Our toy range for gift and toy shops lacks a moving animal that works without batteries. We want a wind-up tin turtle toy with a rider on its back, which trundles over the floor while turtle and rider both move.

1. Volume is 100,000 a year. Works cost should stay under €5 each, unpacked.
2. It is for children over three and must meet EN 71-1. That includes the rule for winding keys: a gap that lets in a 5 mm rod must also let in a 12 mm rod.
3. It must fit our shelf box, 215 mm long, 145 mm wide and 120 mm high inside, ready to play with. It must weigh less than 200 g.
4. On a smooth, level floor one winding must carry it at least 6 m and last at least 30 s. It must never exceed 0.4 m/s.
5. As it runs, the turtle's head nods through at least 10 degrees in all, and the rider rocks through at least 20 degrees in time with it. There must be a nod at least every 300 mm of travel, and the rider should seem to be driving the turtle.
6. Winding may take no more than 0.15 N m. The key must survive a child's twist of 0.34 N m.
7. It must survive rough hands: 30 N pressed down anywhere on the turtle's back, and 0.5 N m about the neck and about the rider's feet. That is 10 N on the nose or on the rider's head.
8. It is used in dry rooms at 5 to 35 °C, with no upkeep and nothing that a child can take off.
9. The maker is a general small-metalware firm. It has moulding, die casting, presses, turning, wire forming, cold heading, gear cutting, plating and painting, with hand assembly benches. Springs, cord, screws and special work can be bought from the usual suppliers.

**Design reasoning**

Axes: x forward from the middle of the shell, y to the turtle's left, z up from the floor.

**What the floor and the child ask for**

1. *Loads.* The run needs little force, so hands set the sizes. The cases are 30 N on the back, possibly all on one wheel; 0.34 N m on the key; and 0.5 N m at neck and rider.

**A body light enough for a small spring**

2. *Pressed sheet.* Shell, base, head and rider are 0.3 mm DC01 steel, painted. The shell has about 20,000 mm² of surface, so it weighs 20,000 × 0.3 × 0.00785 = 47 g. A 1 mm zinc casting would weigh 134 g and break the 200 g limit once the works are in. At 100,000 a year the dies pay.

3. *Shell on a tray.* The shell is drawn in two stages. Six rim tabs pass through the base and fold under it, and the base's lip is then closed on the rim. Two channels, 1.5 mm deep, run across the base and carry the motor's load toward the rim.

**Six metres from six turns**

4. *Spring.* A bought 6 × 0.25 mm strip at 1,600 N/mm² gives 1,600 × 6 × 0.25² / 6 = 100 N mm fully wound. A 0.3 mm strip would give 144 N mm, which leaves only 6 N mm for friction under the 150 N mm limit. The 640 mm strip makes about 18 turns wound tight and 11 let down; I count on six working turns.

5. *Two gear stages.* With 48:10 and 30:10 the axle turns 14.4 times per turn of the spring. On 28 mm wheels, six turns give 6 × 14.4 × π × 28 = 7.6 m. One 48:10 stage would need 66 mm wheels for 6 m, and the shell's crown is only 51 mm above the floor.

6. *Hidden wheels.* Two driven wheels on a 40 mm track and one 15 mm front wheel stand on any floor without rocking. With 30 N on one wheel, the 3 mm axle bends at the motor plate by 30 × 12.9 = 387 N mm, or 146 N/mm²; on the wheel's outer edge it is 30 × 14.9 = 447 N mm, or 169 N/mm². Drawn C10C yields at about 300.

7. *Frame.* Two identical 0.6 mm steel plates stand 13 mm apart on three riveted pillars, with the shafts running in pierced holes. A sheet cage, 28.4 mm across inside its lugs, keeps the open spring off the wheels and the crank shaft.

**Keeping it under 0.4 m/s**

8. *Governor.* Fully wound, the wheels push with 100 / 14.4 / 14 = 0.5 N. On under 200 g that passes 0.4 m/s within a fraction of a second, so the train needs a brake.
   - A fan at the speed available, about 500 rpm, has a tip speed of 0.6 m/s at 12 mm radius. Its air drag is under 0.001 N, which brakes nothing.
   - A third stage, again 30:10, therefore drives a seven-pointed star that knocks a balanced pallet to and fro. The pallet's inertia sets the pace, which I estimate at 0.25 m/s fully wound.

**A head that nods and a rider who drives**

9. *Where to take the nod.* On the axle it would come every 88 mm, nearly three times a second, and the rider could not fall back in time. I estimate his limit at 1.5 a second. On the crank shaft, which turns a third as fast, it comes every 264 mm.

10. *Eccentric and link.* An eccentric of 2.2 mm throw works a link on the neck's lever. The link passes 20.7 mm from the neck's pivot, so the head swings about 6 degrees each way.

11. *Rein instead of a second linkage.* A second eccentric and push rod could rock the rider, but they add pieces and cost. A 0.8 mm cotton rein from his fists to the turtle's mouth does it. His weight lies behind his toes, so he leans back; when the head dips, the rein pulls him forward. The mouth's lever about the neck is 49.7 mm and the hands' about the toes 24.9 mm, so he rocks twice as far as the head, about 24 degrees. Hooks at his heels meet the crown from below before he can topple forward.

12. *Link strength.* On a dead centre the link alone holds the head.
    - 0.5 N m at the neck puts up to 500 / 19.8 = 25 N in it, with the head fully up.
    - 0.5 N m on the rider, pushed back in that pose, comes through the rein as 500 × 51.7 / 24.3 / 19.8 = 54 N.
    - The link jogs 6.85 mm sideways, from outside the motor to the neck's middle, and its line of force runs 4.1 mm off the strip at the bend.
    - In 2.8 × 1.2 mm strip, 54 N gives 54 × 4.1 / 0.67 + 16 = about 346 N/mm² at the surface. The push also bows the 60 mm link, which would buckle at about 230 N, by some 0.8 mm; that makes it 54 × 4.9 / 0.67 + 16 = about 411 N/mm². That is above soft steel's yield, so a soft link could take a set. Yielding at 270 N/mm², it would fold at about 55 N, hardly above the load; softer sheet would fold sooner. The link is therefore pressed from hard-rolled DC01 that yields at 500 N/mm² or more. Inside the tight bend the stress can be up to a third higher, so the skin may yield there, but folding the strip takes 500 × 2.8 × 1.2² / 4 = 504 N mm, against 54 × 4.9 = 265.

**Winding by a child**

13. *Key.* The key stays on, so it cannot be lost or swallowed. Its stem is 3 mm square: 340 / (0.208 × 27) = 61 N/mm² in torsion, where drawn C10C yields at about 170. It slides into the arbor's socket through a hole in the flank, after the shell is closed.

14. *Ratchet.* Two spring tongues at 8 mm radius drop into windows of the main wheel. If the child twists the wound key backward and holds the wheels, twist and spring put (340 + 100) / 8 / 2 = 28 N on each.

**How the pieces are made**

- *Pressed from DC01:* body, plates, main wheel, star, pallet, bracket, link, lever, road wheels, key grip, washer and cage. The click is stamped from spring strip. The link's sheet is hard-rolled. Seams, bends and cups stiffen thin sheet.
- *Cold-headed from C10C wire:* shafts, arbor, pins, pillars, rivets, key stem and front wheel. Turning would waste metal and time at this volume. Heading asks for round steps and short heads.
- *Cold-formed in brass C260:* pinions and hubs. Their bores slide along the shaft and grip only on a short knurl with 0.06 mm of interference. The eccentric is headed in brass and drilled off centre; the 30-tooth wheels are stamped from brass strip.
- *Shared:* motor plate, 30-tooth wheel and one pinion are each used twice.
- *Bought:* mainspring and cotton cord. The rein is the only cord, and there are no electrics.

**Order of assembly**

1. Rivet wheels on pinions and hubs; press the pinions on their shafts. Put washer, main wheel and click on the arbor and stake it.
2. Lay the right plate flat. Add pallet, pillars, spring, cage and the standing shafts, then the left plate over their pointed ends, and rivet the pillars.
3. Press on the eccentric with its link, and the road wheels. Oil and run the motor while it is open.
4. Close the head round its lever. Pin front wheel and head in the bracket.
5. Tab bracket and motor to the base; rivet the link to the lever.
6. Close the rider's halves, hook him into the crown and bend his toe tabs. Lower the shell, fold its tabs and close the lip.
7. Press the grip on the key's stem and swage the stem's end. Slide in the key and stake it through a window in the base. Thread and knot the rein.

The toy needs no upkeep. A repair means cutting the rein, forcing out the staked key, opening the lip and unfolding the tabs, which they will stand only once or twice.

**Check against the brief**

- *Cost under €5:* not costed; material, machine time and bench time must be added up before the dies are ordered. Headed wire, folded tabs, shared pieces and the rein serve it.
- *EN 71-1:* met at the key by geometry. On a stem 10 mm shorter, its wings would pass the shell at about 5 mm near the lowest point and 11 mm at the stem, and could trap a child's finger. As it is, the tightest gap, aslant from a wing's rounded corner to the base's lip, is √(16.7² + 5.8²) − 3.5 = 14 mm, which lets in the 12 mm rod. The rest is to be tested.
- *Box:* met, at 192 × 139 × 106 mm over tail, key and rider, and 196 mm long with the head dipped, in a box of 215 × 145 × 120 mm.
- *Mass under 200 g:* estimated at 150 to 175 g, to be weighed.
- *6 m, 30 s, 0.4 m/s:* 7.6 m by gearing, if the spring gives its six turns. About 45 s and 0.25 m/s are estimates. All to be tested, with wear of the soft steel star. The pace falls as the spring runs down.
- *Movement:* the nod is met by geometry, with 12 degrees where 10 are asked, every 264 mm where 300 are allowed. The rocking reaches 24 degrees, where 20 are asked, only if the rider's weight brings him back in time. That is to be tested; if it fails, he needs a light return spring.
- *Winding under 0.15 N m:* the spring asks 0.10; friction is to be tested.
- *Key twist of 0.34 N m:* the stem holds by calculation, at 61 N/mm² against 170; grip, click, gears and the spring's inner hook are to be tested.
- *30 N on the back:* the axle holds by calculation, at no more than 169 N/mm² against 300; shell, base and wheels are to be tested.
- *0.5 N m at the neck:* 25 N in the link gives about 170 N/mm², bowing included, far below its yield of 500. To be tested, with the thin seams that hold the lever.
- *0.5 N m at the rider:* when he is pushed back, the link holds by calculation, at 411 N/mm² in hard-rolled sheet that yields at 500 N/mm² or more. Its bends are to be tried for cracks. The rest is to be tested: pushed forward, he loads each heel hook with about 25 N.
- *Dry rooms, no upkeep, nothing to take off:* every piece is fixed or shut in. Steel, brass and cotton bear 5 to 35 °C, but an oil must be chosen that stays thin at 5 °C; wear, and pulls on key, tabs and rein, are to be tested.

design.py (build123d, millimetres) builds the pieces and their assembly, and ends with product, the parts list, where each made piece names the folder of its shop programs. Its other words: bodies: what moves as one, the first standing still; joins: how the copies of a body hold; joints: a tree, each at 0 in the pose drawn; flexible: thin and springy; loops: pins that close a linkage; couples: gears, screws, belts and cables; followers: pushed along until they touch; rolls: how it runs on the floor; springs: their two ends; cables: drawn only; order: each copy with the way it comes from, and how far; show: about six seconds of the product at work; along: threaded on before the wire is fixed; pushed: stays until it is moved on; bends: pressed aside as the other moves; yearly: how many are made in a year; spec: the ratings, loads, sizes and flows of such a product; turn: leaves its place by turning. Part 1 of 2:

FILE: design.py
"""X forward, y to the turtle's left, z up; every shaft lies along y."""
import math
from functools import cache
from itertools import accumulate

from build123d import *


# ---- Body sheet
TIN = 0.3
BASE_Z = 4  # underside of the base
DECK = BASE_Z + TIN  # top of the base's floor

# ---- Shell. Contours from the rim up: rear, front, half width, z at the rear, the side and the front, spread of the hood in degrees, steps to the next
SHELL_ROWS = [
    (60.5, 67.5, 55, DECK, DECK, DECK, 27, 9),
    (60.3, 67.3, 54.6, 10, 8.5, 31.5, 27, 9),
    (59.5, 65, 53, 15, 12, 36, 28, 12),
    (54, 55.5, 46.5, 24.5, 23, 38.5, 35, 13),
    (46, 46, 38.5, 34.5, 31, 41.5, 45, 14),
    (37, 36, 30, 43.5, 43.5, 46.5, 45, 12),
    (24, 23, 17.5, 49.5, 50, 50, 45, 12),
    (2, 2, 2, 51, 51, 51, 45, 0),
]
CROWN_X = -3.5  # the contours are measured from here
SHELL_FULLNESS = (2.0, 2.3)  # of the plan, rear and front: 2 is an ellipse
RING_SEAMS = (2, 3, 4)  # the contours that border the two rings of small plates
OUTER_SEAMS = (0, 15, 26, 35, 43, 52, 62, 72, 84, 97, 110, 122, 135, 146, 158, 169)  # degrees from the front
INNER_SEAMS = (0, 20, 37, 52, 70, 87, 105, 121, 138, 154, 168, 180)
BACK_SEAMS = (-26.5, CROWN_X, 20)  # x of the seams between the eight large plates
SMALL_SEAM, LARGE_SEAM = (0.8, 1.6), (0.9, 2)  # depth, half width
FEET = [(49.5, 12, 8.5), (126, 12, 4.8)]  # degrees from the front, half span, reach
FOOT_HEIGHT, TOE_SEAMS = 6.3, (-0.45, 0, 0.45)  # the seams in half spans
TAIL_LENGTH, TAIL_HALF_WIDTH, TAIL_HEIGHT = 18, 6, 11.5
ARCH_WIDTH, ARCH_TOP = 23, 32.5
KEY_HOLE, KEY_HOLE_Y, KEY_HOLE_TILT = 7.5, 48.2, 30  # a cam punches it from that far above the level, so it is round on the sloping flank
RIM_TABS, RIM_TAB_WIDTH, RIM_TAB_FOLD = (21, 90, 150, 210, 270, 339), 4, 2.5

# ---- Base
LIP_HEIGHT, LIP_RADIUS, LIP_GAP, LIP_CLOSED = 2.6, 0.6, 0.65, 0.05  # the lip's gap to the shell's rim as pressed, and at its edge once it is closed on the shell
CHANNELS = [(-41, 82), (19, 94)]  # x and length of the two cross channels that carry the motor out to the rim
CHANNEL_TOP, CHANNEL_HEIGHT, CHANNEL_SLOPE, CHANNEL_RADIUS = 7, 1.5, 30, 1.2
STAKING_WINDOW = (13, 6)  # pliers reach the key's socket through it
GEAR_SLOT = (10, 2.6)  # under each of the two wheels that come near the floor of the base
TAB_WIDTH, TAB_FOLD, SLOT_PLAY = 3, 3, 0.15  # tabs of motor and bracket

# ---- Head, on an axis that rises from the neck: along it, under side, upper side, half width, fullness
HEAD_ORIGIN, HEAD_RISE = (65, 0, 18), 40
HEAD_ROWS = [
    (-20, 4.5, 30.5, 9.6, 2.4),
    (-13, -1.4, 24.4, 9.6, 2.4),
    (-6, -7.3, 18.5, 9.6, 2.4),
    (1, -13.2, 12.6, 9.6, 2.4),
    (7, -17, 8.2, 9.6, 2.4),
    (12, -16.4, 7.0, 9.6, 2.4),
    (17, -13.5, 8.8, 9.8, 2.4),
    (23, -9.5, 13.8, 10.4, 2.4),
    (28, -6.8, 18.0, 11.3, 2.5),
    (34, -6.9, 20.8, 12.1, 2.6),
    (41, -7.6, 21.6, 12.2, 2.6),
    (47, -7.6, 20.9, 11.2, 2.6),
    (52, -6.2, 19.4, 9.6, 2.5),
    (56, -1.8, 17.8, 7.9, 2.4),
    (60, 3.0, 16.2, 5.8, 2.3),
    (63, 6.9, 14.2, 3.6, 2.1),
    (64.2, 9.2, 12.6, 1.8, 2),
    (64.6, 10.3, 11.7, 0.7, 2),
]
NECK_END = 49.5  # x of the neck's open end
EYE = (94.5, 60)  # x, z
EYE_BALL, EYE_SOCKET = (1.5, 3.2), (1.0, 6.5)  # height or depth, radius
HEAD_TABS = [(3, 1), (51, 1), (53, -1), (36, -1), (5, -1)]  # along the axis; on top or underneath
HEAD_TAB_WIDTH, HEAD_TAB_FOLD = 2.2, 1.3
DIMPLE, DIMPLE_RADIUS, DIMPLE_DRAFT = 1.8, 0.6, 8  # radius of its flat, radius at its foot, degrees

RIDER_OUTLINE = [
    (-11.4, 76.8), (-9.4, 79.6), (-6.5, 82.6), (-3.3, 84.4), (-0.5, 87.4), (3.3, 92.7), (6.6, 95.4), (9.6, 96.8), (10.3, 101.6),
    (12.5, 105), (15.9, 106), (19.8, 105.2), (22.5, 102.6), (23.3, 99.4), (22.5, 96.6), (21.3, 94.7), (21, 92.8), (18.8, 91.8),
    (17.1, 90.4), (14.8, 89.4), (14.4, 86.4), (16.8, 83), (19.7, 80.5), (22.2, 78.8), (22.6, 75.5), (19.7, 73.5), (16.7, 74.2),
    (12.5, 77), (10, 78.4), (9.8, 76.2), (12.4, 72.8), (14.2, 69), (14.3, 65), (14.1, 59.8), (15, 56.6), (17.7, 54.7), (19.3, 53),
    (18.2, 51.7), (14, 51.8), (10, 52.5), (8.9, 53.6), (8.8, 55.8), (7.9, 58.7), (6.7, 64.3), (5.4, 67.8), (0.4, 70.2), (-3.9, 72.3), (-8.8, 74.8),
]
RIDER_EDGE = (1.4, 2.4)  # height and width of the rounded edge
RIDER_SWELLS = [  # from, to, radius, height
    ((16.5, 99), (16.5, 97.5), 7, 1.4),  # head
    ((6.5, 90), (1, 81), 6.5, 0.8),  # back
    ((8.5, 89), (11, 82.5), 3.6, 1.5),  # upper arm
    ((11, 82.5), (19.5, 77), 3.4, 1.0),  # forearm and fist
    ((-4, 78.5), (6, 73.5), 6, 1.2),  # skirt
    ((10, 69), (11.5, 56), 3.8, 0.6),  # shin
]
RIDER_SHEET, RIDER_MESH = (-15, 45, 42, 63), 0.5  # x, z, width and height of the embossed sheet; step of its sections
LEG_SPLAY, SPLAY_FROM, SPLAY_OVER, SPLAY_LEAN = 5.5, 75, 16, 0.1
RIDER_EARS = [((-4.3, 82.5), 122), ((13.5, 85.8), 20)]  # at the back and the throat: place, direction; each is folded flush, on a flat land
EAR_WIDTH, EAR_LENGTH, EAR_LAND = 2.6, 1, 1.5
REIN, HAND, KNOT = 0.8, (22.6, 76), (20, 73.4)  # the rein runs between the fists from HAND to its KNOT
KNOT_D = 2
MOUTH = (108.1, 53)  # the rein is threaded through an eyelet in each half, behind the bridge that is left at the seam
EYELET, EYELET_Y = (3.8, 1.2), 3.3  # length across the snout and height; its middle
REIN_PATH = [(60, 0.4, 67), (68, 1.6, 65), (84, 6.6, 61), (88.2, 9.1, 60.7), (93.6, 10.6, 60.2), (99.3, 9.4, 58.6), (104.9, 8.6, 55.6), (107.6, 6.7, 53.4), (MOUTH[0], 4, MOUTH[1])]  # the strands part and lie along the cheeks
FOOT_PIVOT, FOOT_LUG = (18.4, 51.3), 2.1  # a round lug under each toe rocks in a slot of the crown
TOE_TAB_WIDTH, TOE_TAB_DROP, TOE_TAB_FOLD = 2, 2.8, 2  # its fold keeps the lug in the slot
# A hook in the plane of each leg meets the crown edge-on, and stops him well before his weight passes the toes
HEEL_HOOK = [(9.2, 53.6), (9.4, 48.4), (7.2, 47.9), (7.4, 46.6), (8.4, 45.9), (11.7, 46.7), (13.1, 49.3), (13.1, 53.6)]
HOOK_IN, HOOK_IN_ANGLE = (6.5, 49), 35  # he is hooked in leaning back so far about this point
FOOT_SLOTS, FOOT_SLOT_WIDTH = [(18.2, 3.4), (11.3, 6)], 0.7  # middle and length, at toe and heel

# ---- Gear train
MODULE, PRESSURE_ANGLE, SHIFT, BACKLASH = 0.6, 20, 0.4, 0.06
MAIN_TEETH, SECOND_TEETH, PINION_TEETH = 48, 30, 10  # a second wheel on the crank shaft drives the axle, and one on the axle drives the star
MAIN_T, WHEEL_T = 1, 0.8
ROAD_D, TRACK, ROAD_WIDTH, ROAD_T, ROAD_DISH = 28, 40, 4, 0.4, 1
ARBOR = (4, 19.5)  # x, z of the key
FIRST_CENTRES, SECOND_CENTRES = MODULE * (MAIN_TEETH + PINION_TEETH) / 2, MODULE * (SECOND_TEETH + PINION_TEETH) / 2
CRANK_BEARING = 170  # degrees from +x, seen from the arbor
CRANK = (ARBOR[0] + FIRST_CENTRES * math.cos(math.radians(CRANK_BEARING)), ARBOR[1] + FIRST_CENTRES * math.sin(math.radians(CRANK_BEARING)))
AXLE_BEARING = 180 + math.degrees(math.asin((CRANK[1] - ROAD_D / 2) / SECOND_CENTRES))  # seen from the crank shaft
AXLE = (CRANK[0] + SECOND_CENTRES * math.cos(math.radians(AXLE_BEARING)), ROAD_D / 2)
STAR_BEARING = 175  # seen from the axle
STAR = (AXLE[0] + SECOND_CENTRES * math.cos(math.radians(STAR_BEARING)), AXLE[1] + SECOND_CENTRES * math.sin(math.radians(STAR_BEARING)))
RUN, END_PLAY, LEAD = 0.15, 0.15, 0.3  # play in a pierced bearing, end float a side, lead-in chamfer

# ---- Motor frame
PLATE_T, INSIDE = 0.6, 6.5  # inside: y of the plates' inner faces
OUTSIDE, FLOAT, SILL = INSIDE + PLATE_T, INSIDE - END_PLAY, DECK + CHANNEL_HEIGHT  # sill: the plates stand on the base's channels
PLATE_OUTLINE, PLATE_CORNER = [(-47.5, SILL), (25.5, SILL), (25.5, 13), (16, 31), (4, 37.5), (-11, 37.5), (-36.5, 29.5), (-47.5, 12)], 3
PLATE_WINDOWS = [((13.5, 19), 8), ((5, 28.5), 7), ((3.5, 11.5), 6), ((-24, 24.5), 10), ((-13, 13), 8)]  # place, diameter
PILLARS = [(22, 10.5), (-12.5, 34), (-44, 10)]  # the first anchors the mainspring
PILLAR_D, TENON_D, STAKE = 3.2, 2, (3, 0.4)  # stake: diameter and height of a riveted end

# ---- Arbor and ratchet. Washer, main wheel and click are shut in between the arbor's collar and its stake
JOURNAL_D, CORE_D, CLICK_HEX, WHEEL_SEAT, COLLAR, SPRING_SLOT = 5.5, 6.5, 6.6, 8, (10, 0.6), 0.6
WASHER_D, WASHER_T, STACK_GAP = 21, 0.5, 0.05  # the washer closes the back of the wheel's windows
WASHER_Y = FLOAT - COLLAR[1] - WASHER_T
MAIN_Y = WASHER_Y - STACK_GAP - MAIN_T
CLICK_T, CLICK_HUB, CLICK_ARM, CLICK_WIDTH = 0.25, 5.6, 8, 2.6  # arm: radius at which it lies
CLICK_ROOT, CLICK_KNEE, CLICK_TIP, CLICK_BEND = -6, 0.4, 2.6, 22  # the tips reach 0.9 into the main wheel, and under load lie on the washer
CLICK_STAKE = (7.8, 0.25)  # the hexagon is shaved down to the core and staked over the click
CLICK_Y = MAIN_Y - STACK_GAP - CLICK_T
WINDOWS, WINDOW_LENGTH, WINDOW_PLAY = 6, 4, 0.4

# ---- Mainspring and its cage
SPRING_T, SPRING_WIDTH, SPRING_Y, SPRING_TONGUE = 0.25, 6, -FLOAT, 3.3
SPRING_STRESS = 1600  # N/mm2, fully wound
SPRING_PEAK = SPRING_STRESS * SPRING_WIDTH * SPRING_T ** 2 / 6 / 1000  # N m
SPRING_TURNS, SPRING_FIRST, SPRING_LAST = 11, 3.9, 13.2  # radii of the first and the last coil
GUARD_Y, GUARD_R, GUARD_DISC, GUARD_ARM = SPRING_Y + SPRING_WIDTH + END_PLAY, 14.2, 12.8, 6  # inside of its plate and of its lugs; radius of the plate; width of the arm over the spring's loop
GUARD_LUGS, GUARD_TABS, LUG_WIDTH, LUG_TAB = (45, 105, CRANK_BEARING, 228, 307), (105, 228, 307), 5, (2.6, 2)  # degrees from +x; a tab's width and fold

# ---- Shafts and pinions. A bore slides over its shaft, grips only on a short raised knurl, and stops on a shoulder
SHAFT_D, SHAFT_BODY, AXLE_D, AXLE_COLLAR, SEAT_D, PIVOT_END = 2.4, 3.2, 3, 4, 2, OUTSIDE + 0.8
SLIP, KNURL_RISE, KNURL_LENGTH = 0.04, 0.1, 2.5  # bore and knurl over the shaft's diameter
PINION_FACE, PINION_BOSS, PINION_HEX, PINION_STAKE = 4, (4.4, 0.3), 4.2, (5.4, 0.45)
SECOND_Y, STAR_Y = FLOAT - PINION_BOSS[1] - PINION_FACE, -FLOAT + PINION_STAKE[1] + WHEEL_T  # where each wheel meets its pinion's teeth
THIRD_Y = (SECOND_Y + STAR_Y) / 2
HUB_FLANGE, HUB_LENGTH = (7, 0.8), 2.6  # of a road wheel's hub, inside the web
WEB_Y = (TRACK + ROAD_WIDTH) / 2 - ROAD_DISH - ROAD_T

# ---- Governor. The star runs at three times the axle's speed and shakes a balanced pallet: about 0.25 m/s fully wound
STAR_TEETH, STAR_TIP, STAR_ROOT, STAR_CORNER = 7, 8, 5.2, 0.5
PALLET_SPAN, PALLET_NOSE, PALLET_OFFSET, PALLET_T = 1.5, 6.7, 11.5, 1.5  # teeth between the noses; radius of their points
PALLET_INNER, PALLET_FLANK, PALLET_BACK, PALLET_BOB, PALLET_BOB_AT = 8.8, 14, 3.2, 4.2, (-0.6, 9)
PALLET = (STAR[0], STAR[1] + PALLET_OFFSET)
PALLET_PIN, PALLET_HEAD, RIVET_PLAY = 2.8, (4.6, 0.9), 0.1

# ---- Key
STEM, STEM_CORNER, STEM_HEAD, KEY_TIGHT = 3, 0.6, (4, 2), 0.08
GRIP_SPAN, GRIP_Y, GRIP_WIDTH, GRIP_T, GRIP_CORNER, GRIP_BEND = 24, 69, 11, 1, 3.5, 0.5  # so far out, the wings clear shell and base by more than a 12 mm rod
STRAP, STRAP_GAP = 2.4, 1  # the two outer straps: width, slit beside them
KEY_ANGLE = 25  # of the wings, above +x
# The stem's round pilot finds the arbor's funnelled socket, its square slides in after it, and two dents are staked into its groove
ARBOR_END, SOCKET_DEPTH, SOCKET_PLAY, SOCKET_FUNNEL = 18, 9, 0.08, (4.6, 0.8)
PILOT, PILOT_POINT, GROOVE, DENT = (2.9, 4.4), 0.8, (2.4, 1.4), (1.2, 0.4)  # diameter and length; a dent's diameter and depth
STEM_TIP = ARBOR_END - SOCKET_DEPTH
GROOVE_Y = STEM_TIP + PILOT[1] - GROOVE[1] / 2 - 0.7

# ---- Neck bracket and front wheel. Head and wheel turn on fixed shoulder pins
NECK, FRONT_X, FRONT_D, FRONT_WIDTH, FRONT_WEB, FRONT_HUB = (58, 15), 40, 15, 2.4, 1, 4
FRONT = (FRONT_X, FRONT_D / 2)
BRACKET_T, BRACKET_BEND, BRACKET_INSIDE, BRACKET_FROM, BRACKET_TO, BRACKET_WALL, BRACKET_EAR = 0.5, 0.3, 9.9, 30.5, 61, 10.2, 3
BRACKET_TABS = (BRACKET_FROM - 1, BRACKET_TO + 1)
PIN_D, PIN_HEAD, PIN_TENON, PIN_HOLLOW, PIN_ROLL = 2.4, (3.6, 0.5), 1.8, 1.2, (2.8, 0.3)  # the tenon's hollow end is rolled over
PIN_END = BRACKET_INSIDE + BRACKET_T

# ---- Head linkage. An eccentric is the crank; the link is held sideways at both ends
LEVER_T, LEVER_EYE, LEVER_X, LEVER_WIDTH, LEVER_ENDS = 0.8, (45.5, 34), 54, 4, (3.2, 30.5)
LEVER_SHOULDERS = (5.6, 9.1, 27.8)  # width, and z of the two that lie inside the neck's seams
NOD_SPARE = 1.5  # degrees from each end of the nod to its stop
THROW, CRANK_ANGLE, ECCENTRIC_D, ECCENTRIC_FLANGE = 2.2, 100, 8.4, (10, 1)
CRANK_PIN_AT = (CRANK[0] + THROW * math.cos(math.radians(CRANK_ANGLE)), CRANK[1] + THROW * math.sin(math.radians(CRANK_ANGLE)))
LINK_T, LINK_WIDTH, LINK_RING, LINK_END, LINK_BEND, LINK_JOG = 1.2, 2.8, 11.4, 5.6, 1, (36, 53)  # it bears a hand on head or rider while the crank is on a dead centre
LINK_PIN, LINK_HEAD, LINK_TENON, LINK_STAKE = 3, (4.4, 0.6), 1.6, (2.4, 0.4)
ECCENTRIC_Y, ECCENTRIC_LAND = -OUTSIDE - END_PLAY - RIVET_PLAY, LINK_T + RIVET_PLAY  # its inner face, on the shaft's shoulder; the length on which the link runs
LINK_Y = ECCENTRIC_Y - LINK_T / 2
LINK_END_Y = -LEVER_T / 2 - RIVET_PLAY - LINK_T / 2
LINK_SPAN = math.dist(CRANK_PIN_AT, LEVER_EYE)
LINK_ANGLE = math.degrees(math.atan2(LEVER_EYE[1] - CRANK_PIN_AT[1], LEVER_EYE[0] - CRANK_PIN_AT[0]))


# ---- Sculpted surfaces

def through(rows, steps):
    """Rows on a smooth curve through the given ones, so many steps from each to the next. The first two columns are its plane."""
    spans = [math.dist(a[:2], b[:2]) for a, b in zip(rows, rows[1:])]
    rates = [[(v - u) / h for u, v in zip(a, b)] for a, b, h in zip(rows, rows[1:], spans)]
    slopes = [rates[0], *([(p * g + q * h) / (g + h) for p, q in zip(a, b)] for a, b, h, g in zip(rates, rates[1:], spans, spans[1:])), rates[-1]]
    out = []
    for k, (h, count) in enumerate(zip(spans, steps)):
        for t in (i / count for i in range(count)):
            out.append([(1 + 2 * t) * (1 - t) ** 2 * a + t * (1 - t) ** 2 * h * p + t * t * (3 - 2 * t) * b + t * t * (t - 1) * h * q
                        for a, b, p, q in zip(rows[k], rows[k + 1], slopes[k], slopes[k + 1])])
    return out + [list(rows[-1])]


def bell(distance, width, power=2):
    return math.exp(-abs(distance / width) ** power)


def ease(t):
    t = min(max(t, 0), 1)
    return t * t * (3 - 2 * t)


def to_segment(p, a, b):
    dx, dz = b[0] - a[0], b[1] - a[1]
    t = min(max(((p[0] - a[0]) * dx + (p[1] - a[1]) * dz) / (dx * dx + dz * dz), 0), 1)
    return math.hypot(p[0] - a[0] - t * dx, p[1] - a[1] - t * dz)


def sunk(rings, depth):
    """The rings of a loft, moved into it along its normal by depth(ring, point)."""
    out = []
    for j, ring in enumerate(rings):
        before, after, moved = rings[max(j - 1, 0)], rings[min(j + 1, len(rings) - 1)], []
        for i, p in enumerate(ring):
            a = [v - u for u, v in zip(ring[i - 1], ring[(i + 1) % len(ring)])]
            b = [v - u for u, v in zip(before[i], after[i])]
            normal = (a[1] * b[2] - a[2] * b[1], a[2] * b[0] - a[0] * b[2], a[0] * b[1] - a[1] * b[0])
            step = depth(j, i) / math.hypot(*normal)
            moved.append(tuple(c - step * n for c, n in zip(p, normal)))
        out.append(moved)
    return out


def level(ring, z):
    return [(p[0], p[1], z) for p in ring]


def loop(points, parts):
    """A closed smooth section through the points, in so many edges."""
    count = len(points) // parts
    edges = []
    for k in range(parts):
        run = [points[(k * count + i) % len(points)] for i in range(count + 1)]
        ways = [(Vector(points[(i + 1) % len(points)]) - Vector(points[i - 1])) / 2 for i in (k * count, (k + 1) * count % len(points))]
        edges.append(Edge.make_spline(run, ways, parameters=list(range(count + 1)), scale=False))
    return Wire(edges)


def hollowed(outer, inner, end):
    """The sheet between two bodies that are open on one level: their lowest (end 0) or their highest (end -1)."""
    faces = [body.faces().sort_by(Axis.Z) for body in (outer, inner)]
    mouths = [group.pop(end).outer_wire() for group in faces]
    return Solid(Shell([*faces[0], *faces[1], Face(mouths[0], mouths[1:])])).fix()


def shell_meridian(angle):
    """(radius, z) of the smooth shell from the rim to the crown, at an angle from the front."""
    c, s = math.cos(math.radians(angle)), math.sin(math.radians(angle))
    knots = []
    for rear, front, half, z_rear, z_side, z_front, spread, _ in SHELL_ROWS:
        n = SHELL_FULLNESS[c > 0]
        radius = (abs(c / (front if c > 0 else rear)) ** n + abs(s / half) ** n) ** (-1 / n)
        knots.append((radius, z_side + (z_front - z_side) * bell(angle, spread) + (z_rear - z_side) * min(c, 0) ** 2))
    line = through(knots, [row[-1] for row in SHELL_ROWS])
    return list(zip(accumulate((r for r, _ in line), min), (z for _, z in line)))


@cache
def shell_rings():
    """Contours of the shell's outside, a point to each degree, with plates, feet and tail embossed."""
    starts = [0, *accumulate(row[-1] for row in SHELL_ROWS)]
    low, mid, high = (starts[k] for k in RING_SEAMS)
    columns, seams = [], []
    for degree in range(360):
        angle = min(degree, 360 - degree)
        line = shell_meridian(angle)
        run = [0, *accumulate(math.dist(a, b) for a, b in zip(line, line[1:]))]
        column, depths = [], []
        for j, (r, z) in enumerate(line):
            x, y = r * math.cos(math.radians(degree)), r * math.sin(math.radians(degree))
            near = lambda angles: min(r * math.radians(abs(angle - a)) for a in angles)
            outer, inner, back = (ease((run[j] - run[k]) / 2 + 0.5) for k in (low, mid, high))
            small = max(bell(run[j] - run[mid], SMALL_SEAM[1]), (outer - inner) * bell(near(OUTER_SEAMS), SMALL_SEAM[1]), (inner - back) * bell(near(INNER_SEAMS), SMALL_SEAM[1]))
            large = [bell(run[j] - run[high], LARGE_SEAM[1]), back * bell(y, LARGE_SEAM[1]), bell(r, 2 * LARGE_SEAM[1], 4), *(back * bell(CROWN_X + x - at, LARGE_SEAM[1]) for at in BACK_SEAMS)]
            depths.append(LARGE_SEAM[0] * (1 - math.prod(1 - g for g in (*large, small * SMALL_SEAM[0] / LARGE_SEAM[0]))))
            swell = 0
            for at, span, reach in FEET:
                a, h = (angle - at) / span, (z - DECK) / FOOT_HEIGHT
                pad = bell(h, 1, 6)
                swell += reach * (1 - 0.3 * a * a) * bell(a, 1, 8) * pad * bell(h, 1.6)
                depths[-1] += SMALL_SEAM[0] * sum(bell(a - t, 0.13) for t in TOE_SEAMS) * ease(2.5 * h - 0.3) * ease(3 * pad)
            tail = TAIL_LENGTH * bell(math.hypot(y / TAIL_HALF_WIDTH, (z - DECK) / TAIL_HEIGHT), 1, 4) * (x < 0)
            landing = bell(CROWN_X + x - FOOT_PIVOT[0], 4, 4) * bell(abs(y) - LEG_SPLAY - 1, 3.2, 4)  # no seam under the rider's toes
            depths[-1] *= bell(tail, 1) * (1 - landing)
            column.append((CROWN_X + x * (1 + swell / r) - tail, y * (1 + swell / r), z))
        columns.append(column)
        seams.append(depths)
    return sunk(list(zip(*columns)), lambda j, i: seams[i][j])


@cache
def shell_body(wall=0):
    """The shell as a solid, or with wall the room under it."""
    rings = sunk(shell_rings(), lambda j, i: wall)
    rings = [level(rings[0], DECK), *rings[1:-1], level(rings[-1], rings[-1][0][2])]
    with BuildPart() as body:
        add(Solid.make_loft([loop(ring, 18) for ring in rings]))
    return body.part


def head_frame():
    return Plane(HEAD_ORIGIN, x_dir=(0, 1, 0), z_dir=(math.cos(math.radians(HEAD_RISE)), 0, math.sin(math.radians(HEAD_RISE))))


def head_rows():
    return through([(s, w, under, upper, n) for s, under, upper, w, n in HEAD_ROWS], [max(round((b[0] - a[0]) / 1.3), 2) for a, b in zip(HEAD_ROWS, HEAD_ROWS[1:])])


def head_tab_places():
    """A plane at each tab of the head's seam: x points into the head, z along +y."""
    rows, places = head_rows(), []
    for along, way in HEAD_TABS:
        k = min(range(len(rows)), key=lambda i: abs(rows[i][0] - along))
        before, at, after = (head_frame().from_local_coords((0, rows[i][3 if way > 0 else 2], rows[i][0])) for i in (k - 1, k, k + 1))
        places.append(Plane(at, x_dir=Vector(0, way, 0).cross(after - before), z_dir=(0, 1, 0)))
    return places


@cache
def head_body(wall=0):
    """Head and neck as a solid, or with wall the room inside."""
    frame, rows, rings = head_frame(), head_rows(), []
    for s, w, under, upper, n in rows:
        ring = []
        for t in (2 * math.pi * (i + 0.5) / 64 for i in range(64)):
            k = (abs(math.cos(t)) ** n + abs(math.sin(t)) ** n) ** (-1 / n)
            ring.append((w * k * math.cos(t), (under + upper) / 2 + (upper - under) / 2 * k * math.sin(t), s))
        rings.append(ring)

    def eye(j, i):
        p = frame.from_local_coords(rings[j][i])
        off = math.dist((p.X, p.Z), EYE)
        return (EYE_SOCKET[0] * bell(off, EYE_SOCKET[1], 3) - EYE_BALL[0] * bell(off, EYE_BALL[1])) * ease(abs(p.Y) / 5)

    rings = sunk(sunk(rings, eye), lambda j, i: wall)
    rings[0], rings[-1] = level(rings[0], rows[0][0] + wall), level(rings[-1], rows[-1][0] - wall)
    with BuildPart() as body:
        add(Solid.make_loft([frame * loop(ring, 4) for ring in rings]))
    return body.part


@cache
def rider_outline():
    with BuildSketch() as figure:
        with BuildLine():
            Spline(RIDER_OUTLINE, periodic=True)
        make_face()
    return figure.sketch


@cache
def rider_relief():
    """Rows of (x, y, z) on the inside of the left half: the figure is embossed from flat sheet, and its leg is set outward."""
    edge = [tuple(p)[:2] for p in rider_outline().edge().positions([i / 200 for i in range(200)])]
    sides = list(zip(edge, edge[1:] + edge[:1]))
    rows = []
    for z in (RIDER_SHEET[1] + RIDER_MESH * j for j in range(round(RIDER_SHEET[3] / RIDER_MESH) + 1)):
        cuts = [a[0] + (z - a[1]) * (b[0] - a[0]) / (b[1] - a[1]) for a, b in sides if (a[1] > z) != (b[1] > z)]
        close = [(a, b) for a, b in sides if abs(a[1] - z) < 2 * RIDER_EDGE[1]]
        row = []
        for x in (RIDER_SHEET[0] + RIDER_MESH * i for i in range(round(RIDER_SHEET[2] / RIDER_MESH) + 1)):
            y = LEG_SPLAY * ease((SPLAY_FROM - SPLAY_LEAN * x - z) / SPLAY_OVER)
            if sum(c > x for c in cuts) % 2:
                inside = min(*(to_segment((x, z), a, b) for a, b in close), *(math.dist((x, z), polar(EAR_LENGTH / 2, angle, at)) - EAR_LAND for at, angle in RIDER_EARS))
                swell = sum((h * bell(to_segment((x, z), a, b), r * 0.85, 3)) ** 4 for a, b, r, h in RIDER_SWELLS) ** 0.25
                y += RIDER_EDGE[0] * ease((inside - 0.2) / RIDER_EDGE[1]) + swell * ease((inside - 0.2) / (1.8 * RIDER_EDGE[1]))
            row.append((x, max(y, 0.6 * REIN * bell(to_segment((x, z), HAND, KNOT), 1.5 * REIN, 3)), z))
        rows.append(row)
    return rows


def rider_lines(wall):
    """Sections through the relief, on its inside or with wall on its outside."""
    rows, lines = rider_relief(), []
    for j, row in enumerate(rows):
        points = []
        for i, (x, y, z) in enumerate(row):
            a, b, c, d = row[max(i - 1, 0)], row[min(i + 1, len(row) - 1)], rows[max(j - 1, 0)][i], rows[min(j + 1, len(rows) - 1)][i]
            points.append((x, y + wall * math.hypot(1, (b[1] - a[1]) / (b[0] - a[0]), (d[1] - c[1]) / (d[2] - c[2])), z))
        lines.append(Edge.make_spline(points, parameters=list(range(len(points)))))
    return lines


@cache
def rider_sheet():
    with BuildPart() as sheet:
        add(Solid.make_loft([Wire([a, Edge.make_line(a @ 1, b @ 1), b, Edge.make_line(b @ 0, a @ 0)]) for a, b in zip(rider_lines(0), rider_lines(TIN))]))
    return sheet.part


# ---- Shared features

def side(y):
    """The sketch plane at y, with the product's x and z as its axes; a negative extrusion goes toward +y."""
    return Plane.XZ.offset(-y)


def polar(radius, angle, centre=(0, 0)):
    return (centre[0] + radius * math.cos(math.radians(angle)), centre[1] + radius * math.sin(math.radians(angle)))


def on_shaft(at, angle=0, y=0):
    """The place of a piece on the shaft at (x, z), turned from +x toward +z."""
    return Pos(at[0], y, at[1]) * Rot(0, -angle, 0)


def strip(line, thickness, radius):
    """The section of sheet bent along a centre line, with that inner radius."""
    with BuildSketch() as section:
        with BuildLine():
            FilletPolyline(line, radius=radius + thickness / 2)
        trace(line_width=thickness)
    return section.sketch


def turned(profile):
    """A round piece from its (radius, y) profile."""
    with BuildPart() as piece:
        with BuildSketch():
            Polygon(*profile, align=None)
        revolve(axis=Axis.Y)
    return piece.part


def tooth_flank(teeth, shift):
    """(radius, half angle) up an involute flank, from the root to the tip."""
    pitch, alpha = MODULE * teeth / 2, math.radians(PRESSURE_ANGLE)
    base, root, tip = pitch * math.cos(alpha), pitch + MODULE * (shift - 1.25), pitch + MODULE * (shift + (0.9 if shift > 0 else 1))  # a pinion's tips are shortened
    involute = lambda a: math.tan(a) - a
    half = (MODULE * (math.pi / 2 + 2 * shift * math.tan(alpha)) - BACKLASH) / (2 * pitch) + involute(alpha)
    start = max(base, root + 0.1)
    return [(r, math.degrees(half - involute(math.acos(min(base / r, 1))))) for r in (root, start, (start + tip) / 2, tip)]


def gear(teeth, shift):
    """A spur gear's outline, with a tooth on +x."""
    flank = tooth_flank(teeth, shift)
    with BuildSketch() as outline:
        with BuildLine():
            for k in range(teeth):
                up, down = ([polar(r, 360 * k / teeth + way * a) for r, a in flank] for way in (-1, 1))
                Line(up[0], up[1])
                ThreePointArc(*up[1:])
                Line(up[3], down[3])
                ThreePointArc(*down[:0:-1])
                Polyline(down[1], down[0], polar(flank[0][0], 360 * (k + 1) / teeth - flank[0][1]))
        make_face()
    return outline.sketch


def meshed(bearing, driver_angle, driver_teeth):
    """The angle of a pinion that lies at that bearing from its wheel, so that their teeth interleave."""
    return bearing + 180 + 180 / PINION_TEETH + (bearing - driver_angle) * driver_teeth / PINION_TEETH


# ---- Shell and base

def rim_line(out):
    """The shell's rim in plan, so far outside it."""
    rim = shell_rings()[0]
    ways = [Vector(b[1] - a[1], a[0] - b[0]).normalized() for a, b in zip(rim[-1:] + rim[:-1], rim[1:] + rim[:1])]
    return [(p[0] + out * way.X, p[1] + out * way.Y, 0) for p, way in zip(rim, ways)]


def rim_tab_places():
    """A place at each tab, in the middle of the wall, with x pointing outward."""
    line, outer = rim_line(-TIN / 2), rim_line(1)
    return [Location(line[a], math.degrees(math.atan2(outer[a][1] - line[a][1], outer[a][0] - line[a][0]))) for a in RIM_TABS]


def rim_tabs():
    """The stretches of the rim that run on as tabs."""
    with BuildSketch(Plane.XY.offset(DECK)) as tabs, Locations(*rim_tab_places()):
        Rectangle(3, RIM_TAB_WIDTH)
    return tabs.sketch


def tab_length(fold):
    """The length of a body tab that passes one sheet and is folded so far behind it."""
    return 2 * TIN + fold - TIN / 2


def arch():
    """The opening for the neck."""
    with BuildPart() as opening:
        with BuildSketch(Plane.YZ.offset(NECK[0] + 2)):
            SlotOverall(2 * ARCH_TOP, ARCH_WIDTH, rotation=90)
        extrude(amount=10)
    return opening.part


def key_hole_place():
    return Plane((ARBOR[0], KEY_HOLE_Y, ARBOR[1]), z_dir=(0, *polar(1, KEY_HOLE_TILT)))


def foot_slots():
    """x, y and length of each slot for the rider."""
    return [(x, way * (LEG_SPLAY + TIN / 2), length) for x, length in FOOT_SLOTS for way in (1, -1)]


def make_shell(folded=True):
    with BuildPart() as shell:
        add(hollowed(shell_body(), shell_body(TIN), 0))
        rim = shell.faces().filter_by(GeomType.PLANE).sort_by(Axis.Z)[0]
        extrude(rim.intersect(rim_tabs()).faces(), 2 * TIN if folded else tab_length(RIM_TAB_FOLD), dir=(0, 0, -1))
        if folded:
            with BuildSketch(Plane.XY.offset(BASE_Z - TIN)), Locations(*rim_tab_places()):
                Rectangle(RIM_TAB_FOLD, RIM_TAB_WIDTH - 0.1, align=(Align.MAX, Align.CENTER))
            extrude(amount=TIN)
        add(arch(), mode=Mode.SUBTRACT)
        with BuildSketch(key_hole_place()):
            Circle(KEY_HOLE / 2)
        extrude(amount=KEY_HOLE / 2, both=True, mode=Mode.SUBTRACT)
        with BuildSketch(Plane.XY.offset(FOOT_PIVOT[1])):
            for x, y, length in foot_slots():
                with Locations((x, y)):
                    Rectangle(length, FOOT_SLOT_WIDTH)
        extrude(amount=-5, mode=Mode.SUBTRACT)
    return shell.part


def channels(wall=0):
    """The hollows under the base's cross channels, or with wall their backs."""
    run, grow = CHANNEL_HEIGHT / math.tan(math.radians(CHANNEL_SLOPE)), wall * math.tan(math.radians(CHANNEL_SLOPE / 2))
    with BuildPart() as ribs:
        for x, length in CHANNELS:
            for z, out in ((BASE_Z + wall, run + grow), (BASE_Z + wall + CHANNEL_HEIGHT, grow)):
                with BuildSketch(Plane.XY.offset(z)), Locations((x, 0)):
                    SlotOverall(length + 2 * out, CHANNEL_TOP + 2 * out, rotation=90)
            loft(ruled=True)
        fillet(ribs.edges().group_by(Axis.Z)[-1], CHANNEL_RADIUS + wall)
    return ribs.part


def lip_contour(gap, z):
    return loop(level(rim_line(gap), z), 18)


def base_body(wall=0, height=LIP_HEIGHT, gap=LIP_GAP):
    """The base's tray as a solid, or with wall the room in it; its lip leans in to that gap."""
    knee = BASE_Z + LIP_RADIUS + 2 * TIN
    with BuildPart() as body:
        extrude(Face(lip_contour(LIP_GAP + TIN - wall, BASE_Z + wall)), knee - BASE_Z - wall, dir=(0, 0, 1))
        fillet(body.faces().sort_by(Axis.Z)[0].edges(), LIP_RADIUS + TIN - wall)
        add(Solid.make_loft([lip_contour(LIP_GAP + TIN - wall, knee), lip_contour(gap + TIN - wall, BASE_Z + height)], ruled=True))
        add(channels(wall), mode=Mode.SUBTRACT)
        fillet([edge for wire in body.faces().sort_by(Axis.Z)[0].inner_wires() for edge in wire.edges()], CHANNEL_RADIUS + TIN - wall)
    return body.part


def front_opening():
    return (FRONT_D + 1, FRONT_WIDTH + 2.6)


def lever_slot():
    """Middle and length of the slot in the bracket whose ends stop the lever's tail just past the nod."""
    angles = [math.radians(a) for a in (NOD_RANGE[1] + NOD_SPARE, NOD_RANGE[0] - NOD_SPARE)]
    ends = [NECK[0] + (LEVER_X + way * LEVER_WIDTH / 2 - NECK[0]) / math.cos(a) + (DECK - NECK[1]) * math.tan(a) for way, a in zip((-1, 1), angles)]
    return sum(ends) / 2, ends[1] - ends[0]


def base_openings():
    """Place, length, width and corner radius of each opening in the base."""
    wheels = [(Pos(AXLE[0], way * TRACK / 2), ROAD_D - 4, ROAD_WIDTH + 3, 1.5) for way in (1, -1)] + [(Pos(FRONT_X, 0), *front_opening(), 1)]
    motor = [(Pos(x, way * (INSIDE + PLATE_T / 2)), TAB_WIDTH + 2 * SLOT_PLAY, PLATE_T + 2 * SLOT_PLAY, 0.15) for x, _ in CHANNELS for way in (1, -1)]
    bracket = [(Pos(x, 0), BRACKET_T + 2 * SLOT_PLAY, TAB_WIDTH + 2 * SLOT_PLAY, 0.15) for x in BRACKET_TABS]
    rim = [(place * Pos(-0.05, 0), TIN + 2 * SLOT_PLAY, RIM_TAB_WIDTH + 4 * SLOT_PLAY, 0.15) for place in rim_tab_places()]
    lever = [(Pos(lever_slot()[0], 0), lever_slot()[1] + 1.5, LEVER_T + 2, 0.5)]
    pliers = [(Pos(ARBOR[0], GROOVE_Y), *STAKING_WINDOW, 1)]
    gears = [(Pos(x, y), *GEAR_SLOT, 0.8) for x, y in ((ARBOR[0], MAIN_Y + MAIN_T / 2), (AXLE[0], THIRD_Y - WHEEL_T / 2))]
    return wheels + motor + bracket + rim + lever + pliers + gears


def make_base(closed=True):
    gap = LIP_CLOSED if closed else LIP_GAP
    with BuildPart() as base:
        add(hollowed(base_body(0, gap=gap), base_body(TIN, gap=gap), -1))
        with BuildSketch():
            for place, length, width, corner in base_openings():
                with Locations(place):
                    RectangleRounded(length, width, corner)
        extrude(amount=SILL + 0.1, mode=Mode.SUBTRACT)
    return base.part


# ---- Head

def dimples(wall=0):
    """The pockets of the right half into which the left half's tabs are folded, or with wall their back."""
    depth, radius, lean = 15, DIMPLE_RADIUS + wall, math.radians(DIMPLE_DRAFT)
    foot = DIMPLE + radius * math.tan(math.pi / 4 - lean / 2)
    with BuildPart() as pocket:
        with BuildSketch(Plane.XZ) as section:
            floor = wall - TIN
            Polygon((0, floor), (0, -depth), (foot + depth * math.tan(lean), -depth), (foot, floor), align=None)
            fillet(section.vertices().group_by(Axis.Y)[-1].sort_by(Axis.X)[-1], radius)
        revolve(axis=Axis.Z)
    return Part([place * pocket.solid() for place in head_tab_places()])


def eyelet(way):
    """The hole for the rein in that half of the snout."""
    with BuildSketch(Plane.YZ.offset(MOUTH[0] - 2)) as hole, Locations((way * EYELET_Y, MOUTH[1])):
        SlotOverall(*EYELET)
    return hole.sketch


def head_side(way):
    """The room on one side of the seam to which a half is trimmed."""
    with BuildPart() as room:
        with Locations((NECK_END, 0, 0)):
            Box(70, 20, 80, align=(Align.MIN, Align.MIN if way > 0 else Align.MAX, Align.MIN))
        with Locations((LEVER_X, 0, NECK[1])):  # notches for the lever
            Box(LEVER_WIDTH + 0.1, LEVER_T + 0.1, 40, mode=Mode.SUBTRACT)
        if way < 0:
            with Locations(*head_tab_places()):  # notches through which the tabs come
                Box(2 * TIN + 0.3, HEAD_TAB_WIDTH + 0.3, 4 * TIN, mode=Mode.SUBTRACT)
    return room.part


def head_tabs():
    """The stretches of the left half's seam that run on as tabs."""
    with BuildSketch(*head_tab_places()) as tabs:
        Rectangle(2, HEAD_TAB_WIDTH)
    return tabs.sketch


def head_half(way):
    with BuildPart() as room:
        add(head_body(TIN))
        if way < 0:
            add(dimples(TIN), mode=Mode.SUBTRACT)
    with BuildPart() as half:
        add(head_side(way))
        add(head_body(), mode=Mode.INTERSECT)
        if way < 0:
            add(dimples(), mode=Mode.SUBTRACT)
        add(room.part, mode=Mode.SUBTRACT)
        with Locations(on_shaft(NECK)):
            Cylinder((PIN_D + RUN) / 2, 30, rotation=(90, 0, 0), mode=Mode.SUBTRACT)
        extrude(eyelet(way), 5, mode=Mode.SUBTRACT)
    return half.part


def make_head_left(folded=True):
    with BuildPart() as half:
        add(head_half(1))
        seam = half.faces().filter_by(Plane.XZ).group_by(Axis.Y)[0]
        extrude(Sketch(seam).intersect(head_tabs()).faces(), 2 * TIN if folded else tab_length(HEAD_TAB_FOLD), dir=(0, -1, 0))
        if folded:
            with BuildSketch(*(place.offset(-2 * TIN) for place in head_tab_places())), Locations((0.7 * TIN, 0)):
                Rectangle(HEAD_TAB_FOLD - 0.2 * TIN, HEAD_TAB_WIDTH, align=(Align.MIN, Align.CENTER))
            extrude(amount=TIN)
    return half.part


def make_head_right():
    return head_half(-1)


def make_neck_lever():
    """Crosses the neck through a notch in each seam, with a shoulder inside each."""
    with BuildPart() as lever:
        with BuildSketch(side(LEVER_T / 2)):
            add(lever_outline())
            with Locations(NECK):
                Circle((PIN_D + RUN) / 2, mode=Mode.SUBTRACT)
            with Locations(LEVER_EYE):
                Circle((LINK_TENON + 0.1) / 2, mode=Mode.SUBTRACT)
        extrude(amount=LEVER_T)
    return lever.part


def lever_outline():
    knee = (LEVER_X, LEVER_ENDS[1] + 1)
    with BuildSketch() as outline:
        with Locations((LEVER_X, LEVER_ENDS[0])):
            RectangleRounded(LEVER_WIDTH, knee[1] - LEVER_ENDS[0], 0.5, align=(Align.CENTER, Align.MIN))
        with Locations((LEVER_X, LEVER_SHOULDERS[1])):
            RectangleRounded(LEVER_SHOULDERS[0], LEVER_SHOULDERS[2] - LEVER_SHOULDERS[1], 0.4, align=(Align.CENTER, Align.MIN))
        SlotCenterPoint(((knee[0] + LEVER_EYE[0]) / 2, (knee[1] + LEVER_EYE[1]) / 2), LEVER_EYE, LEVER_WIDTH)
        SlotCenterPoint(((LEVER_X + 1 + NECK[0]) / 2, NECK[1]), NECK, PIN_D + 3)
    return outline.sketch


# ---- Rider

def rider_figure(way, folded):
    """The outline to which the left (1) or the right (-1) half is trimmed, with its ears, toe tab and heel hook, as a prism."""
    ear = EAR_LENGTH - 0.15 if way < 0 else EAR_LENGTH if folded else 2 * EAR_LENGTH + TIN
    fold = 0 if folded else TOE_TAB_FOLD - TIN / 2
    with BuildPart() as figure:
        with BuildSketch(side(-2)):
            add(rider_outline())
            for at, angle in RIDER_EARS:
                with Locations(Location(at, angle) * Pos(-1, 0)):
                    Rectangle(3.5, EAR_WIDTH, align=(Align.MIN, Align.CENTER), mode=Mode.SUBTRACT)
                    Rectangle(1 + ear, EAR_WIDTH, align=(Align.MIN, Align.CENTER))
            with Locations(FOOT_PIVOT):
                Circle(FOOT_LUG)
                Rectangle(TOE_TAB_WIDTH, TOE_TAB_DROP + fold, align=(Align.CENTER, Align.MAX))
            Polygon(*HEEL_HOOK, align=None)
        extrude(amount=-14)
    return figure.part


def rider_half(way, folded):
    """A half, embossed toward +y."""
    with BuildPart() as half:
        add(rider_figure(way, folded))
        add(rider_sheet(), mode=Mode.INTERSECT)
        if folded:  # the toe tab is bent outward under the crown
            with Locations((FOOT_PIVOT[0], LEG_SPLAY + TIN / 2, FOOT_PIVOT[1] - TOE_TAB_DROP - 0.02)):
                Box(TOE_TAB_WIDTH - 0.1, TOE_TAB_FOLD, TIN, align=(Align.CENTER, Align.MIN, Align.MIN))
    return half.part


def make_rider_left(folded=True):
    with BuildPart() as half:
        add(rider_half(1, folded))
        for at, angle in RIDER_EARS if folded else ():  # each ear is folded round that of the right half
            with BuildSketch(Plane(on_shaft(at, angle))):
                with Locations((EAR_LENGTH - 0.3, 2 * TIN / 3)):
                    Rectangle(0.3 + TIN / 2, 8 * TIN / 3, align=(Align.MIN, Align.MAX))
                with Locations((EAR_LENGTH + TIN / 2, -TIN)):
                    Rectangle(EAR_LENGTH, TIN, align=(Align.MAX, Align.MAX))
                with Locations((EAR_LENGTH - 0.1, 0.05)):
                    Rectangle(1, TIN + 0.05, align=(Align.MAX, Align.MAX), mode=Mode.SUBTRACT)
            extrude(amount=EAR_WIDTH / 2 - 0.05, both=True)
    return half.part


def make_rider_right(folded=True):
    with BuildPart() as half:
        add(rider_half(-1, folded))
        mirror(about=Plane.XZ, mode=Mode.REPLACE)
    return half.part


# ---- Motor

def plate_holes():
    """Place and diameter of each hole in a motor plate."""
    return [(ARBOR, JOURNAL_D + RUN), (CRANK, SHAFT_D + RUN), (STAR, SHAFT_D + RUN), (AXLE, AXLE_D + RUN), *((at, TENON_D + 0.1) for at in (PALLET, *PILLARS)), *PLATE_WINDOWS]


def make_motor_plate(folded=True):
    drop = TIN + PLATE_T / 2
    with BuildPart() as plate:
        with BuildSketch(side(PLATE_T / 2)) as outline:
            Polygon(*PLATE_OUTLINE, align=None)
            fillet(outline.vertices().filter_by(lambda v: v.Y > SILL + 1), PLATE_CORNER)
            for at, d in plate_holes():
                with Locations(at):
                    Circle(d / 2, mode=Mode.SUBTRACT)
            with Locations(*(Location(polar(GUARD_R + TIN / 2, angle, ARBOR), angle) for angle in GUARD_TABS)):  # slots for the spring guard
                RectangleRounded(TIN + 2 * SLOT_PLAY, LUG_TAB[0] + 2 * SLOT_PLAY, 0.15, mode=Mode.SUBTRACT)
            if not folded:
                with Locations(*((x, SILL) for x, _ in CHANNELS)):
                    Rectangle(TAB_WIDTH, drop + TAB_FOLD - 0.25, align=(Align.CENTER, Align.MAX))
        extrude(amount=PLATE_T)
        for x, _ in CHANNELS if folded else ():
            with BuildSketch(Plane.YZ.offset(x)):
                add(strip([(0, SILL), (0, SILL - drop), (TAB_FOLD, SILL - drop)], PLATE_T, 0.2))
            extrude(amount=TAB_WIDTH / 2, both=True)
    return plate.part


def pointed(d, y, lead=LEAD):
    """The profile of a shank's chamfered end at y."""
    return [(d / 2, y - lead), (d / 2 - lead, y), (0, y)]


def rivet_end(y, d, head, staked):
    """The profile of a shank's end from y outward: riveted to a head, or chamfered and as long as that takes."""
    if staked:
        return [(d / 2, y), (head[0] / 2, y), (head[0] / 2, y + head[1] / 2), (head[0] / 2 - head[1] / 2, y + head[1]), (0, y + head[1])]
    return pointed(d, y + 0.94 * head[1] * (head[0] / d) ** 2 + 2 * LEAD ** 2 / d)


def other_end(profile):
    return [(r, -y) for r, y in reversed(profile)]


def pillar_profile(staked=True):
    half = [(PILLAR_D / 2, INSIDE), (TENON_D / 2, INSIDE), *rivet_end(OUTSIDE, TENON_D, STAKE, staked)]
    return other_end(half) + half


def make_pillar(staked=True):
    return turned(pillar_profile(staked))


def shoulder_rivet(head, pin, carries, tenon, sheet, stake, staked):
    """The profile of a pivot whose shoulder, at y = 0, is riveted against a sheet, and leaves play for what it carries."""
    under = -carries - 2 * RIVET_PLAY
    return [*other_end(pointed(head[0], head[1] - under)), (head[0] / 2, under), (pin / 2, under), (pin / 2, 0), (tenon / 2, 0), *rivet_end(sheet, tenon, stake, staked)]


def pallet_rivet_profile(staked=True):
    return shoulder_rivet(PALLET_HEAD, PALLET_PIN, PALLET_T, TENON_D, PLATE_T, STAKE, staked)


def make_pallet_rivet(staked=True):
    return turned(pallet_rivet_profile(staked))

def seat_start(staked):
    """y of the start of the click's hexagon, which is longer by the metal of its stake until that is set."""
    corners = math.sqrt(3) / 2 * CLICK_HEX ** 2 - math.pi * CORE_D ** 2 / 4
    return CLICK_Y - (0 if staked else CLICK_STAKE[1] * math.pi * (CLICK_STAKE[0] ** 2 - CORE_D ** 2) / 4 / corners)


def arbor_profile(seat):
    r, shoulder, collar = JOURNAL_D / 2, CLICK_Y + CLICK_T, FLOAT - COLLAR[1]
    step = [(CORE_D / 2, seat_start(False)), (seat, seat_start(False))] if seat > CORE_D / 2 else []
    return [*other_end(pointed(JOURNAL_D, OUTSIDE + 0.4)), (r, -FLOAT), (CORE_D / 2 - 0.2, -FLOAT), (CORE_D / 2, -FLOAT + 0.2), *step, (seat, shoulder),
            (WHEEL_SEAT / 2, shoulder), (WHEEL_SEAT / 2, collar), (COLLAR[0] / 2, collar), (COLLAR[0] / 2, FLOAT), (r, FLOAT), *pointed(JOURNAL_D, ARBOR_END, 0.2)[:-1],
            (SOCKET_FUNNEL[0] / 2, ARBOR_END), (STEM / 2, ARBOR_END - SOCKET_FUNNEL[1]), (0, ARBOR_END - SOCKET_FUNNEL[1])]


def make_arbor(staked=True):
    socket = STEM + SOCKET_PLAY
    with BuildPart() as arbor:
        add(turned(arbor_profile(CORE_D / 2)))
        with BuildSketch(side(CLICK_Y + CLICK_T)):  # seat of the click
            RegularPolygon(CLICK_HEX / 2, 6, major_radius=False, rotation=30)
        extrude(amount=CLICK_Y + CLICK_T - seat_start(staked))
        with BuildSketch(side(ARBOR_END)):  # socket for the key
            RectangleRounded(socket, socket, STEM_CORNER)
        extrude(amount=SOCKET_DEPTH, mode=Mode.SUBTRACT)
        if staked:
            with BuildSketch(side(CLICK_Y)):
                Circle(CLICK_STAKE[0] / 2)
            extrude(amount=CLICK_STAKE[1])
            for way in (1, -1):  # the dents that hold the key
                with Locations((0, GROOVE_Y, way * (GROOVE[0] / 2 + DENT[1]))):
                    Cylinder(DENT[0] / 2, 2 * DENT[1])
                with Locations((0, GROOVE_Y, way * JOURNAL_D / 2)):
                    Cylinder(DENT[0] / 2, 2 * DENT[1], mode=Mode.SUBTRACT)
        with BuildSketch(side(SPRING_Y + SPRING_TONGUE + 0.05)):  # slot for the spring's inner end
            Rectangle(SPRING_SLOT, 2 * CORE_D)
        extrude(amount=2 * OUTSIDE, mode=Mode.SUBTRACT)
    return arbor.part


def click_line():
    """The centre line (x, y) of a click arm, whose tip is bent into the main wheel."""
    knee = (CLICK_KNEE, CLICK_T / 2)
    return [(CLICK_ROOT, CLICK_T / 2), knee, polar(CLICK_TIP, CLICK_BEND, knee)]


def click_spoke():
    """Corners of the spoke that carries an arm."""
    return [(0, 0), (-CLICK_HUB + 2, CLICK_HUB), (CLICK_ROOT, CLICK_ARM - CLICK_WIDTH / 2), (CLICK_ROOT, CLICK_ARM + CLICK_WIDTH / 2), (CLICK_ROOT - 2.8, CLICK_ARM + CLICK_WIDTH / 2), (CLICK_ROOT - 2.8, CLICK_HUB), (-CLICK_HUB + 1, 0)]


def make_click():
    with BuildPart() as click:
        with BuildSketch(side(0)):
            Circle(CLICK_HUB)
            with PolarLocations(0, 2):
                Polygon(*click_spoke(), align=None)
            RegularPolygon(CLICK_HEX / 2 + 0.03, 6, major_radius=False, rotation=30, mode=Mode.SUBTRACT)
        extrude(amount=-CLICK_T)
        for angle in (0, 180):
            with BuildSketch(Plane(Rot(0, angle, 0) * Pos(0, 0, CLICK_ARM))):
                add(strip(click_line(), CLICK_T, 4 * CLICK_T))
            extrude(amount=CLICK_WIDTH / 2, both=True)
    return click.part


def window():
    """A ratchet window. Its leading edge takes a tip of the click; its sides are arcs about the arbor, so that in winding the tip ramps out over the trailing edge."""
    edge = click_line()[-1][0] + CLICK_T / 2 * math.sin(math.radians(CLICK_BEND))
    with BuildSketch() as opening:
        Circle(math.hypot(edge, CLICK_ARM + CLICK_WIDTH / 2) + WINDOW_PLAY)
        Circle(CLICK_ARM - CLICK_WIDTH / 2 - WINDOW_PLAY, mode=Mode.SUBTRACT)
        with Locations((edge, 0)):
            Rectangle(WINDOW_LENGTH, 2 * CLICK_ARM, align=(Align.MAX, Align.MIN), mode=Mode.INTERSECT)
        fillet(opening.vertices(), 0.3)
    return opening.sketch


def make_main_wheel():
    with BuildPart() as wheel:
        with BuildSketch(side(0)):
            add(gear(MAIN_TEETH, -SHIFT))
            Circle((WHEEL_SEAT + RUN) / 2, mode=Mode.SUBTRACT)
            with PolarLocations(0, WINDOWS):
                add(window(), mode=Mode.SUBTRACT)
        extrude(amount=-MAIN_T)
    return wheel.part


def make_washer():
    with BuildPart() as washer:
        with BuildSketch(side(0)):
            Circle(WASHER_D / 2)
            Circle((WHEEL_SEAT + RUN) / 2, mode=Mode.SUBTRACT)
        extrude(amount=-WASHER_T)
    return washer.part


def spring_post():
    """The first pillar, seen from the arbor."""
    return (PILLARS[0][0] - ARBOR[0], PILLARS[0][1] - ARBOR[1])


def guard_plate():
    """The flat of the spring guard: a disc over the coils, and an arm that keeps the loop from sliding along its pillar."""
    post = spring_post()
    with BuildSketch() as flat:
        Circle(GUARD_DISC)
        SlotCenterPoint((post[0] / 2, post[1] / 2), post, GUARD_ARM)
        Circle(CORE_D / 2 + LEAD, mode=Mode.SUBTRACT)
        with Locations(post):
            Circle((PILLAR_D + 2 * RUN) / 2, mode=Mode.SUBTRACT)
    return flat.sketch


def lug_line():
    """The centre line (radius, y) of a lug of the guard, down to the right plate."""
    r, y = GUARD_R + TIN / 2, GUARD_Y + TIN / 2
    return [(GUARD_DISC - 1, y), (r, y), (r, -INSIDE)]


def lug_tab_length():
    return PLATE_T + TIN / 2 + LUG_TAB[1] - 0.1


def make_spring_guard(folded=True):
    """A cage that shuts the open spring in against the right plate, clear of every wheel and shaft."""
    r, behind = GUARD_R + TIN / 2, -OUTSIDE - TIN / 2
    with BuildPart() as guard:
        with BuildSketch(side(GUARD_Y)):
            add(guard_plate())
        extrude(amount=-TIN)
        with BuildSketch(*(Plane(Rot(0, -angle, 0)) for angle in GUARD_LUGS)):
            add(strip(lug_line(), TIN, TIN))
        extrude(amount=LUG_WIDTH / 2, both=True)
        with BuildSketch(*(Plane(Rot(0, -angle, 0)) for angle in GUARD_TABS)):
            if folded:
                add(strip([(r, -INSIDE), (r, behind), (r - LUG_TAB[1], behind)], TIN, 0.1))
            else:
                with Locations((r, -INSIDE)):
                    Rectangle(TIN, lug_tab_length(), align=(Align.CENTER, Align.MAX))
        extrude(amount=LUG_TAB[0] / 2, both=True)
    return guard.part


def make_mainspring():
    """A loop-end mainspring, let down: its tongue lies in the arbor's slot, its loop round the first pillar."""
    post = spring_post()
    eye = (PILLAR_D + SPRING_T) / 2 + 0.03
    leave = math.degrees(math.atan2(post[1], post[0]) + math.acos((SPRING_LAST - eye) / math.hypot(*post)))
    slot = ARBOR_ANGLE + 90
    start, sweep_angle = slot - 10, 360 * SPRING_TURNS + (slot - 10 - leave + 180) % 360 - 180
    count = 2 * SPRING_TURNS
    at = lambda t: polar(SPRING_FIRST + (SPRING_LAST - SPRING_FIRST) * min(t * count / (count - 1), 1), start - sweep_angle * t)
    with BuildPart() as spring:
        with BuildSketch(side(0)):
            with BuildLine():
                tongue = Line(polar(-CORE_D / 2 + 0.5, slot), polar(CORE_D / 2, slot))
                coil = JernArc(tongue @ 1, tongue % 1, SPRING_FIRST - CORE_D / 2, -99)
                for k in range(4 * count):
                    coil = TangentArc(coil @ 1, at((k + 1) / (4 * count)), tangent=coil % 1)
                Line(coil @ 1, polar(eye, leave, post))
            trace(line_width=SPRING_T)
            with Locations(post):
                Circle(eye + SPRING_T / 2 + 0.01)
                Circle(eye - SPRING_T / 2 - 0.01, mode=Mode.SUBTRACT)
        extrude(amount=-SPRING_WIDTH)
        with BuildSketch(side(SPRING_TONGUE)):  # the tongue is narrower than the strip
            Circle(CORE_D / 2 + 0.1)
        extrude(amount=-SPRING_WIDTH, mode=Mode.SUBTRACT)
    return spring.part


def spigot_end(bore, sheet, staked):
    """y of the end of a hexagon spigot that passes a sheet from y = 0 down, and is riveted over it."""
    hexagon = math.sqrt(3) / 2 * PINION_HEX ** 2 - math.pi * bore ** 2 / 4
    return -sheet - PINION_STAKE[1] * (1 if staked else math.pi * (PINION_STAKE[0] ** 2 - bore ** 2) / 4 / hexagon)


def spigot(bore, sheet, staked):
    with BuildPart() as piece:
        with BuildSketch(side(0)):
            RegularPolygon(PINION_HEX / 2, 6, major_radius=False, rotation=30)
        extrude(amount=-spigot_end(bore, sheet, staked))
        if staked:
            with BuildSketch(side(-sheet)):
                Circle(PINION_STAKE[0] / 2)
            extrude(amount=PINION_STAKE[1])
    return piece.part


def bore_wall(bore, start, end):
    """The profile of a bore with a lead-in at each mouth."""
    return [(bore / 2 + 0.2, start), (bore / 2, start + LEAD), (bore / 2, end - LEAD), (bore / 2 + 0.2, end)]


def bored(bore, start, end):
    return turned([(0, start), *bore_wall(bore, start, end), (0, end)])


def pinion(bore, end, staked):
    """Teeth from y = 0 up, with a boss that reaches to end; under them a wheel is riveted on a hexagon spigot."""
    with BuildPart() as piece:
        with BuildSketch(side(0)):
            add(gear(PINION_TEETH, SHIFT))
        extrude(amount=-PINION_FACE)
        with BuildSketch(side(PINION_FACE)):
            Circle(PINION_BOSS[0] / 2)
        extrude(amount=PINION_FACE - end)
        add(spigot(bore, WHEEL_T, staked))
        add(bored(bore, spigot_end(bore, WHEEL_T, staked), end), mode=Mode.SUBTRACT)
    return piece.part


def make_crank_pinion(staked=True):
    """The same pinion drives the crank shaft and the star shaft."""
    return pinion(SHAFT_D + SLIP, FLOAT - SECOND_Y, staked)


def make_axle_pinion(staked=True):
    return pinion(AXLE_D + SLIP, FLOAT - THIRD_Y, staked)
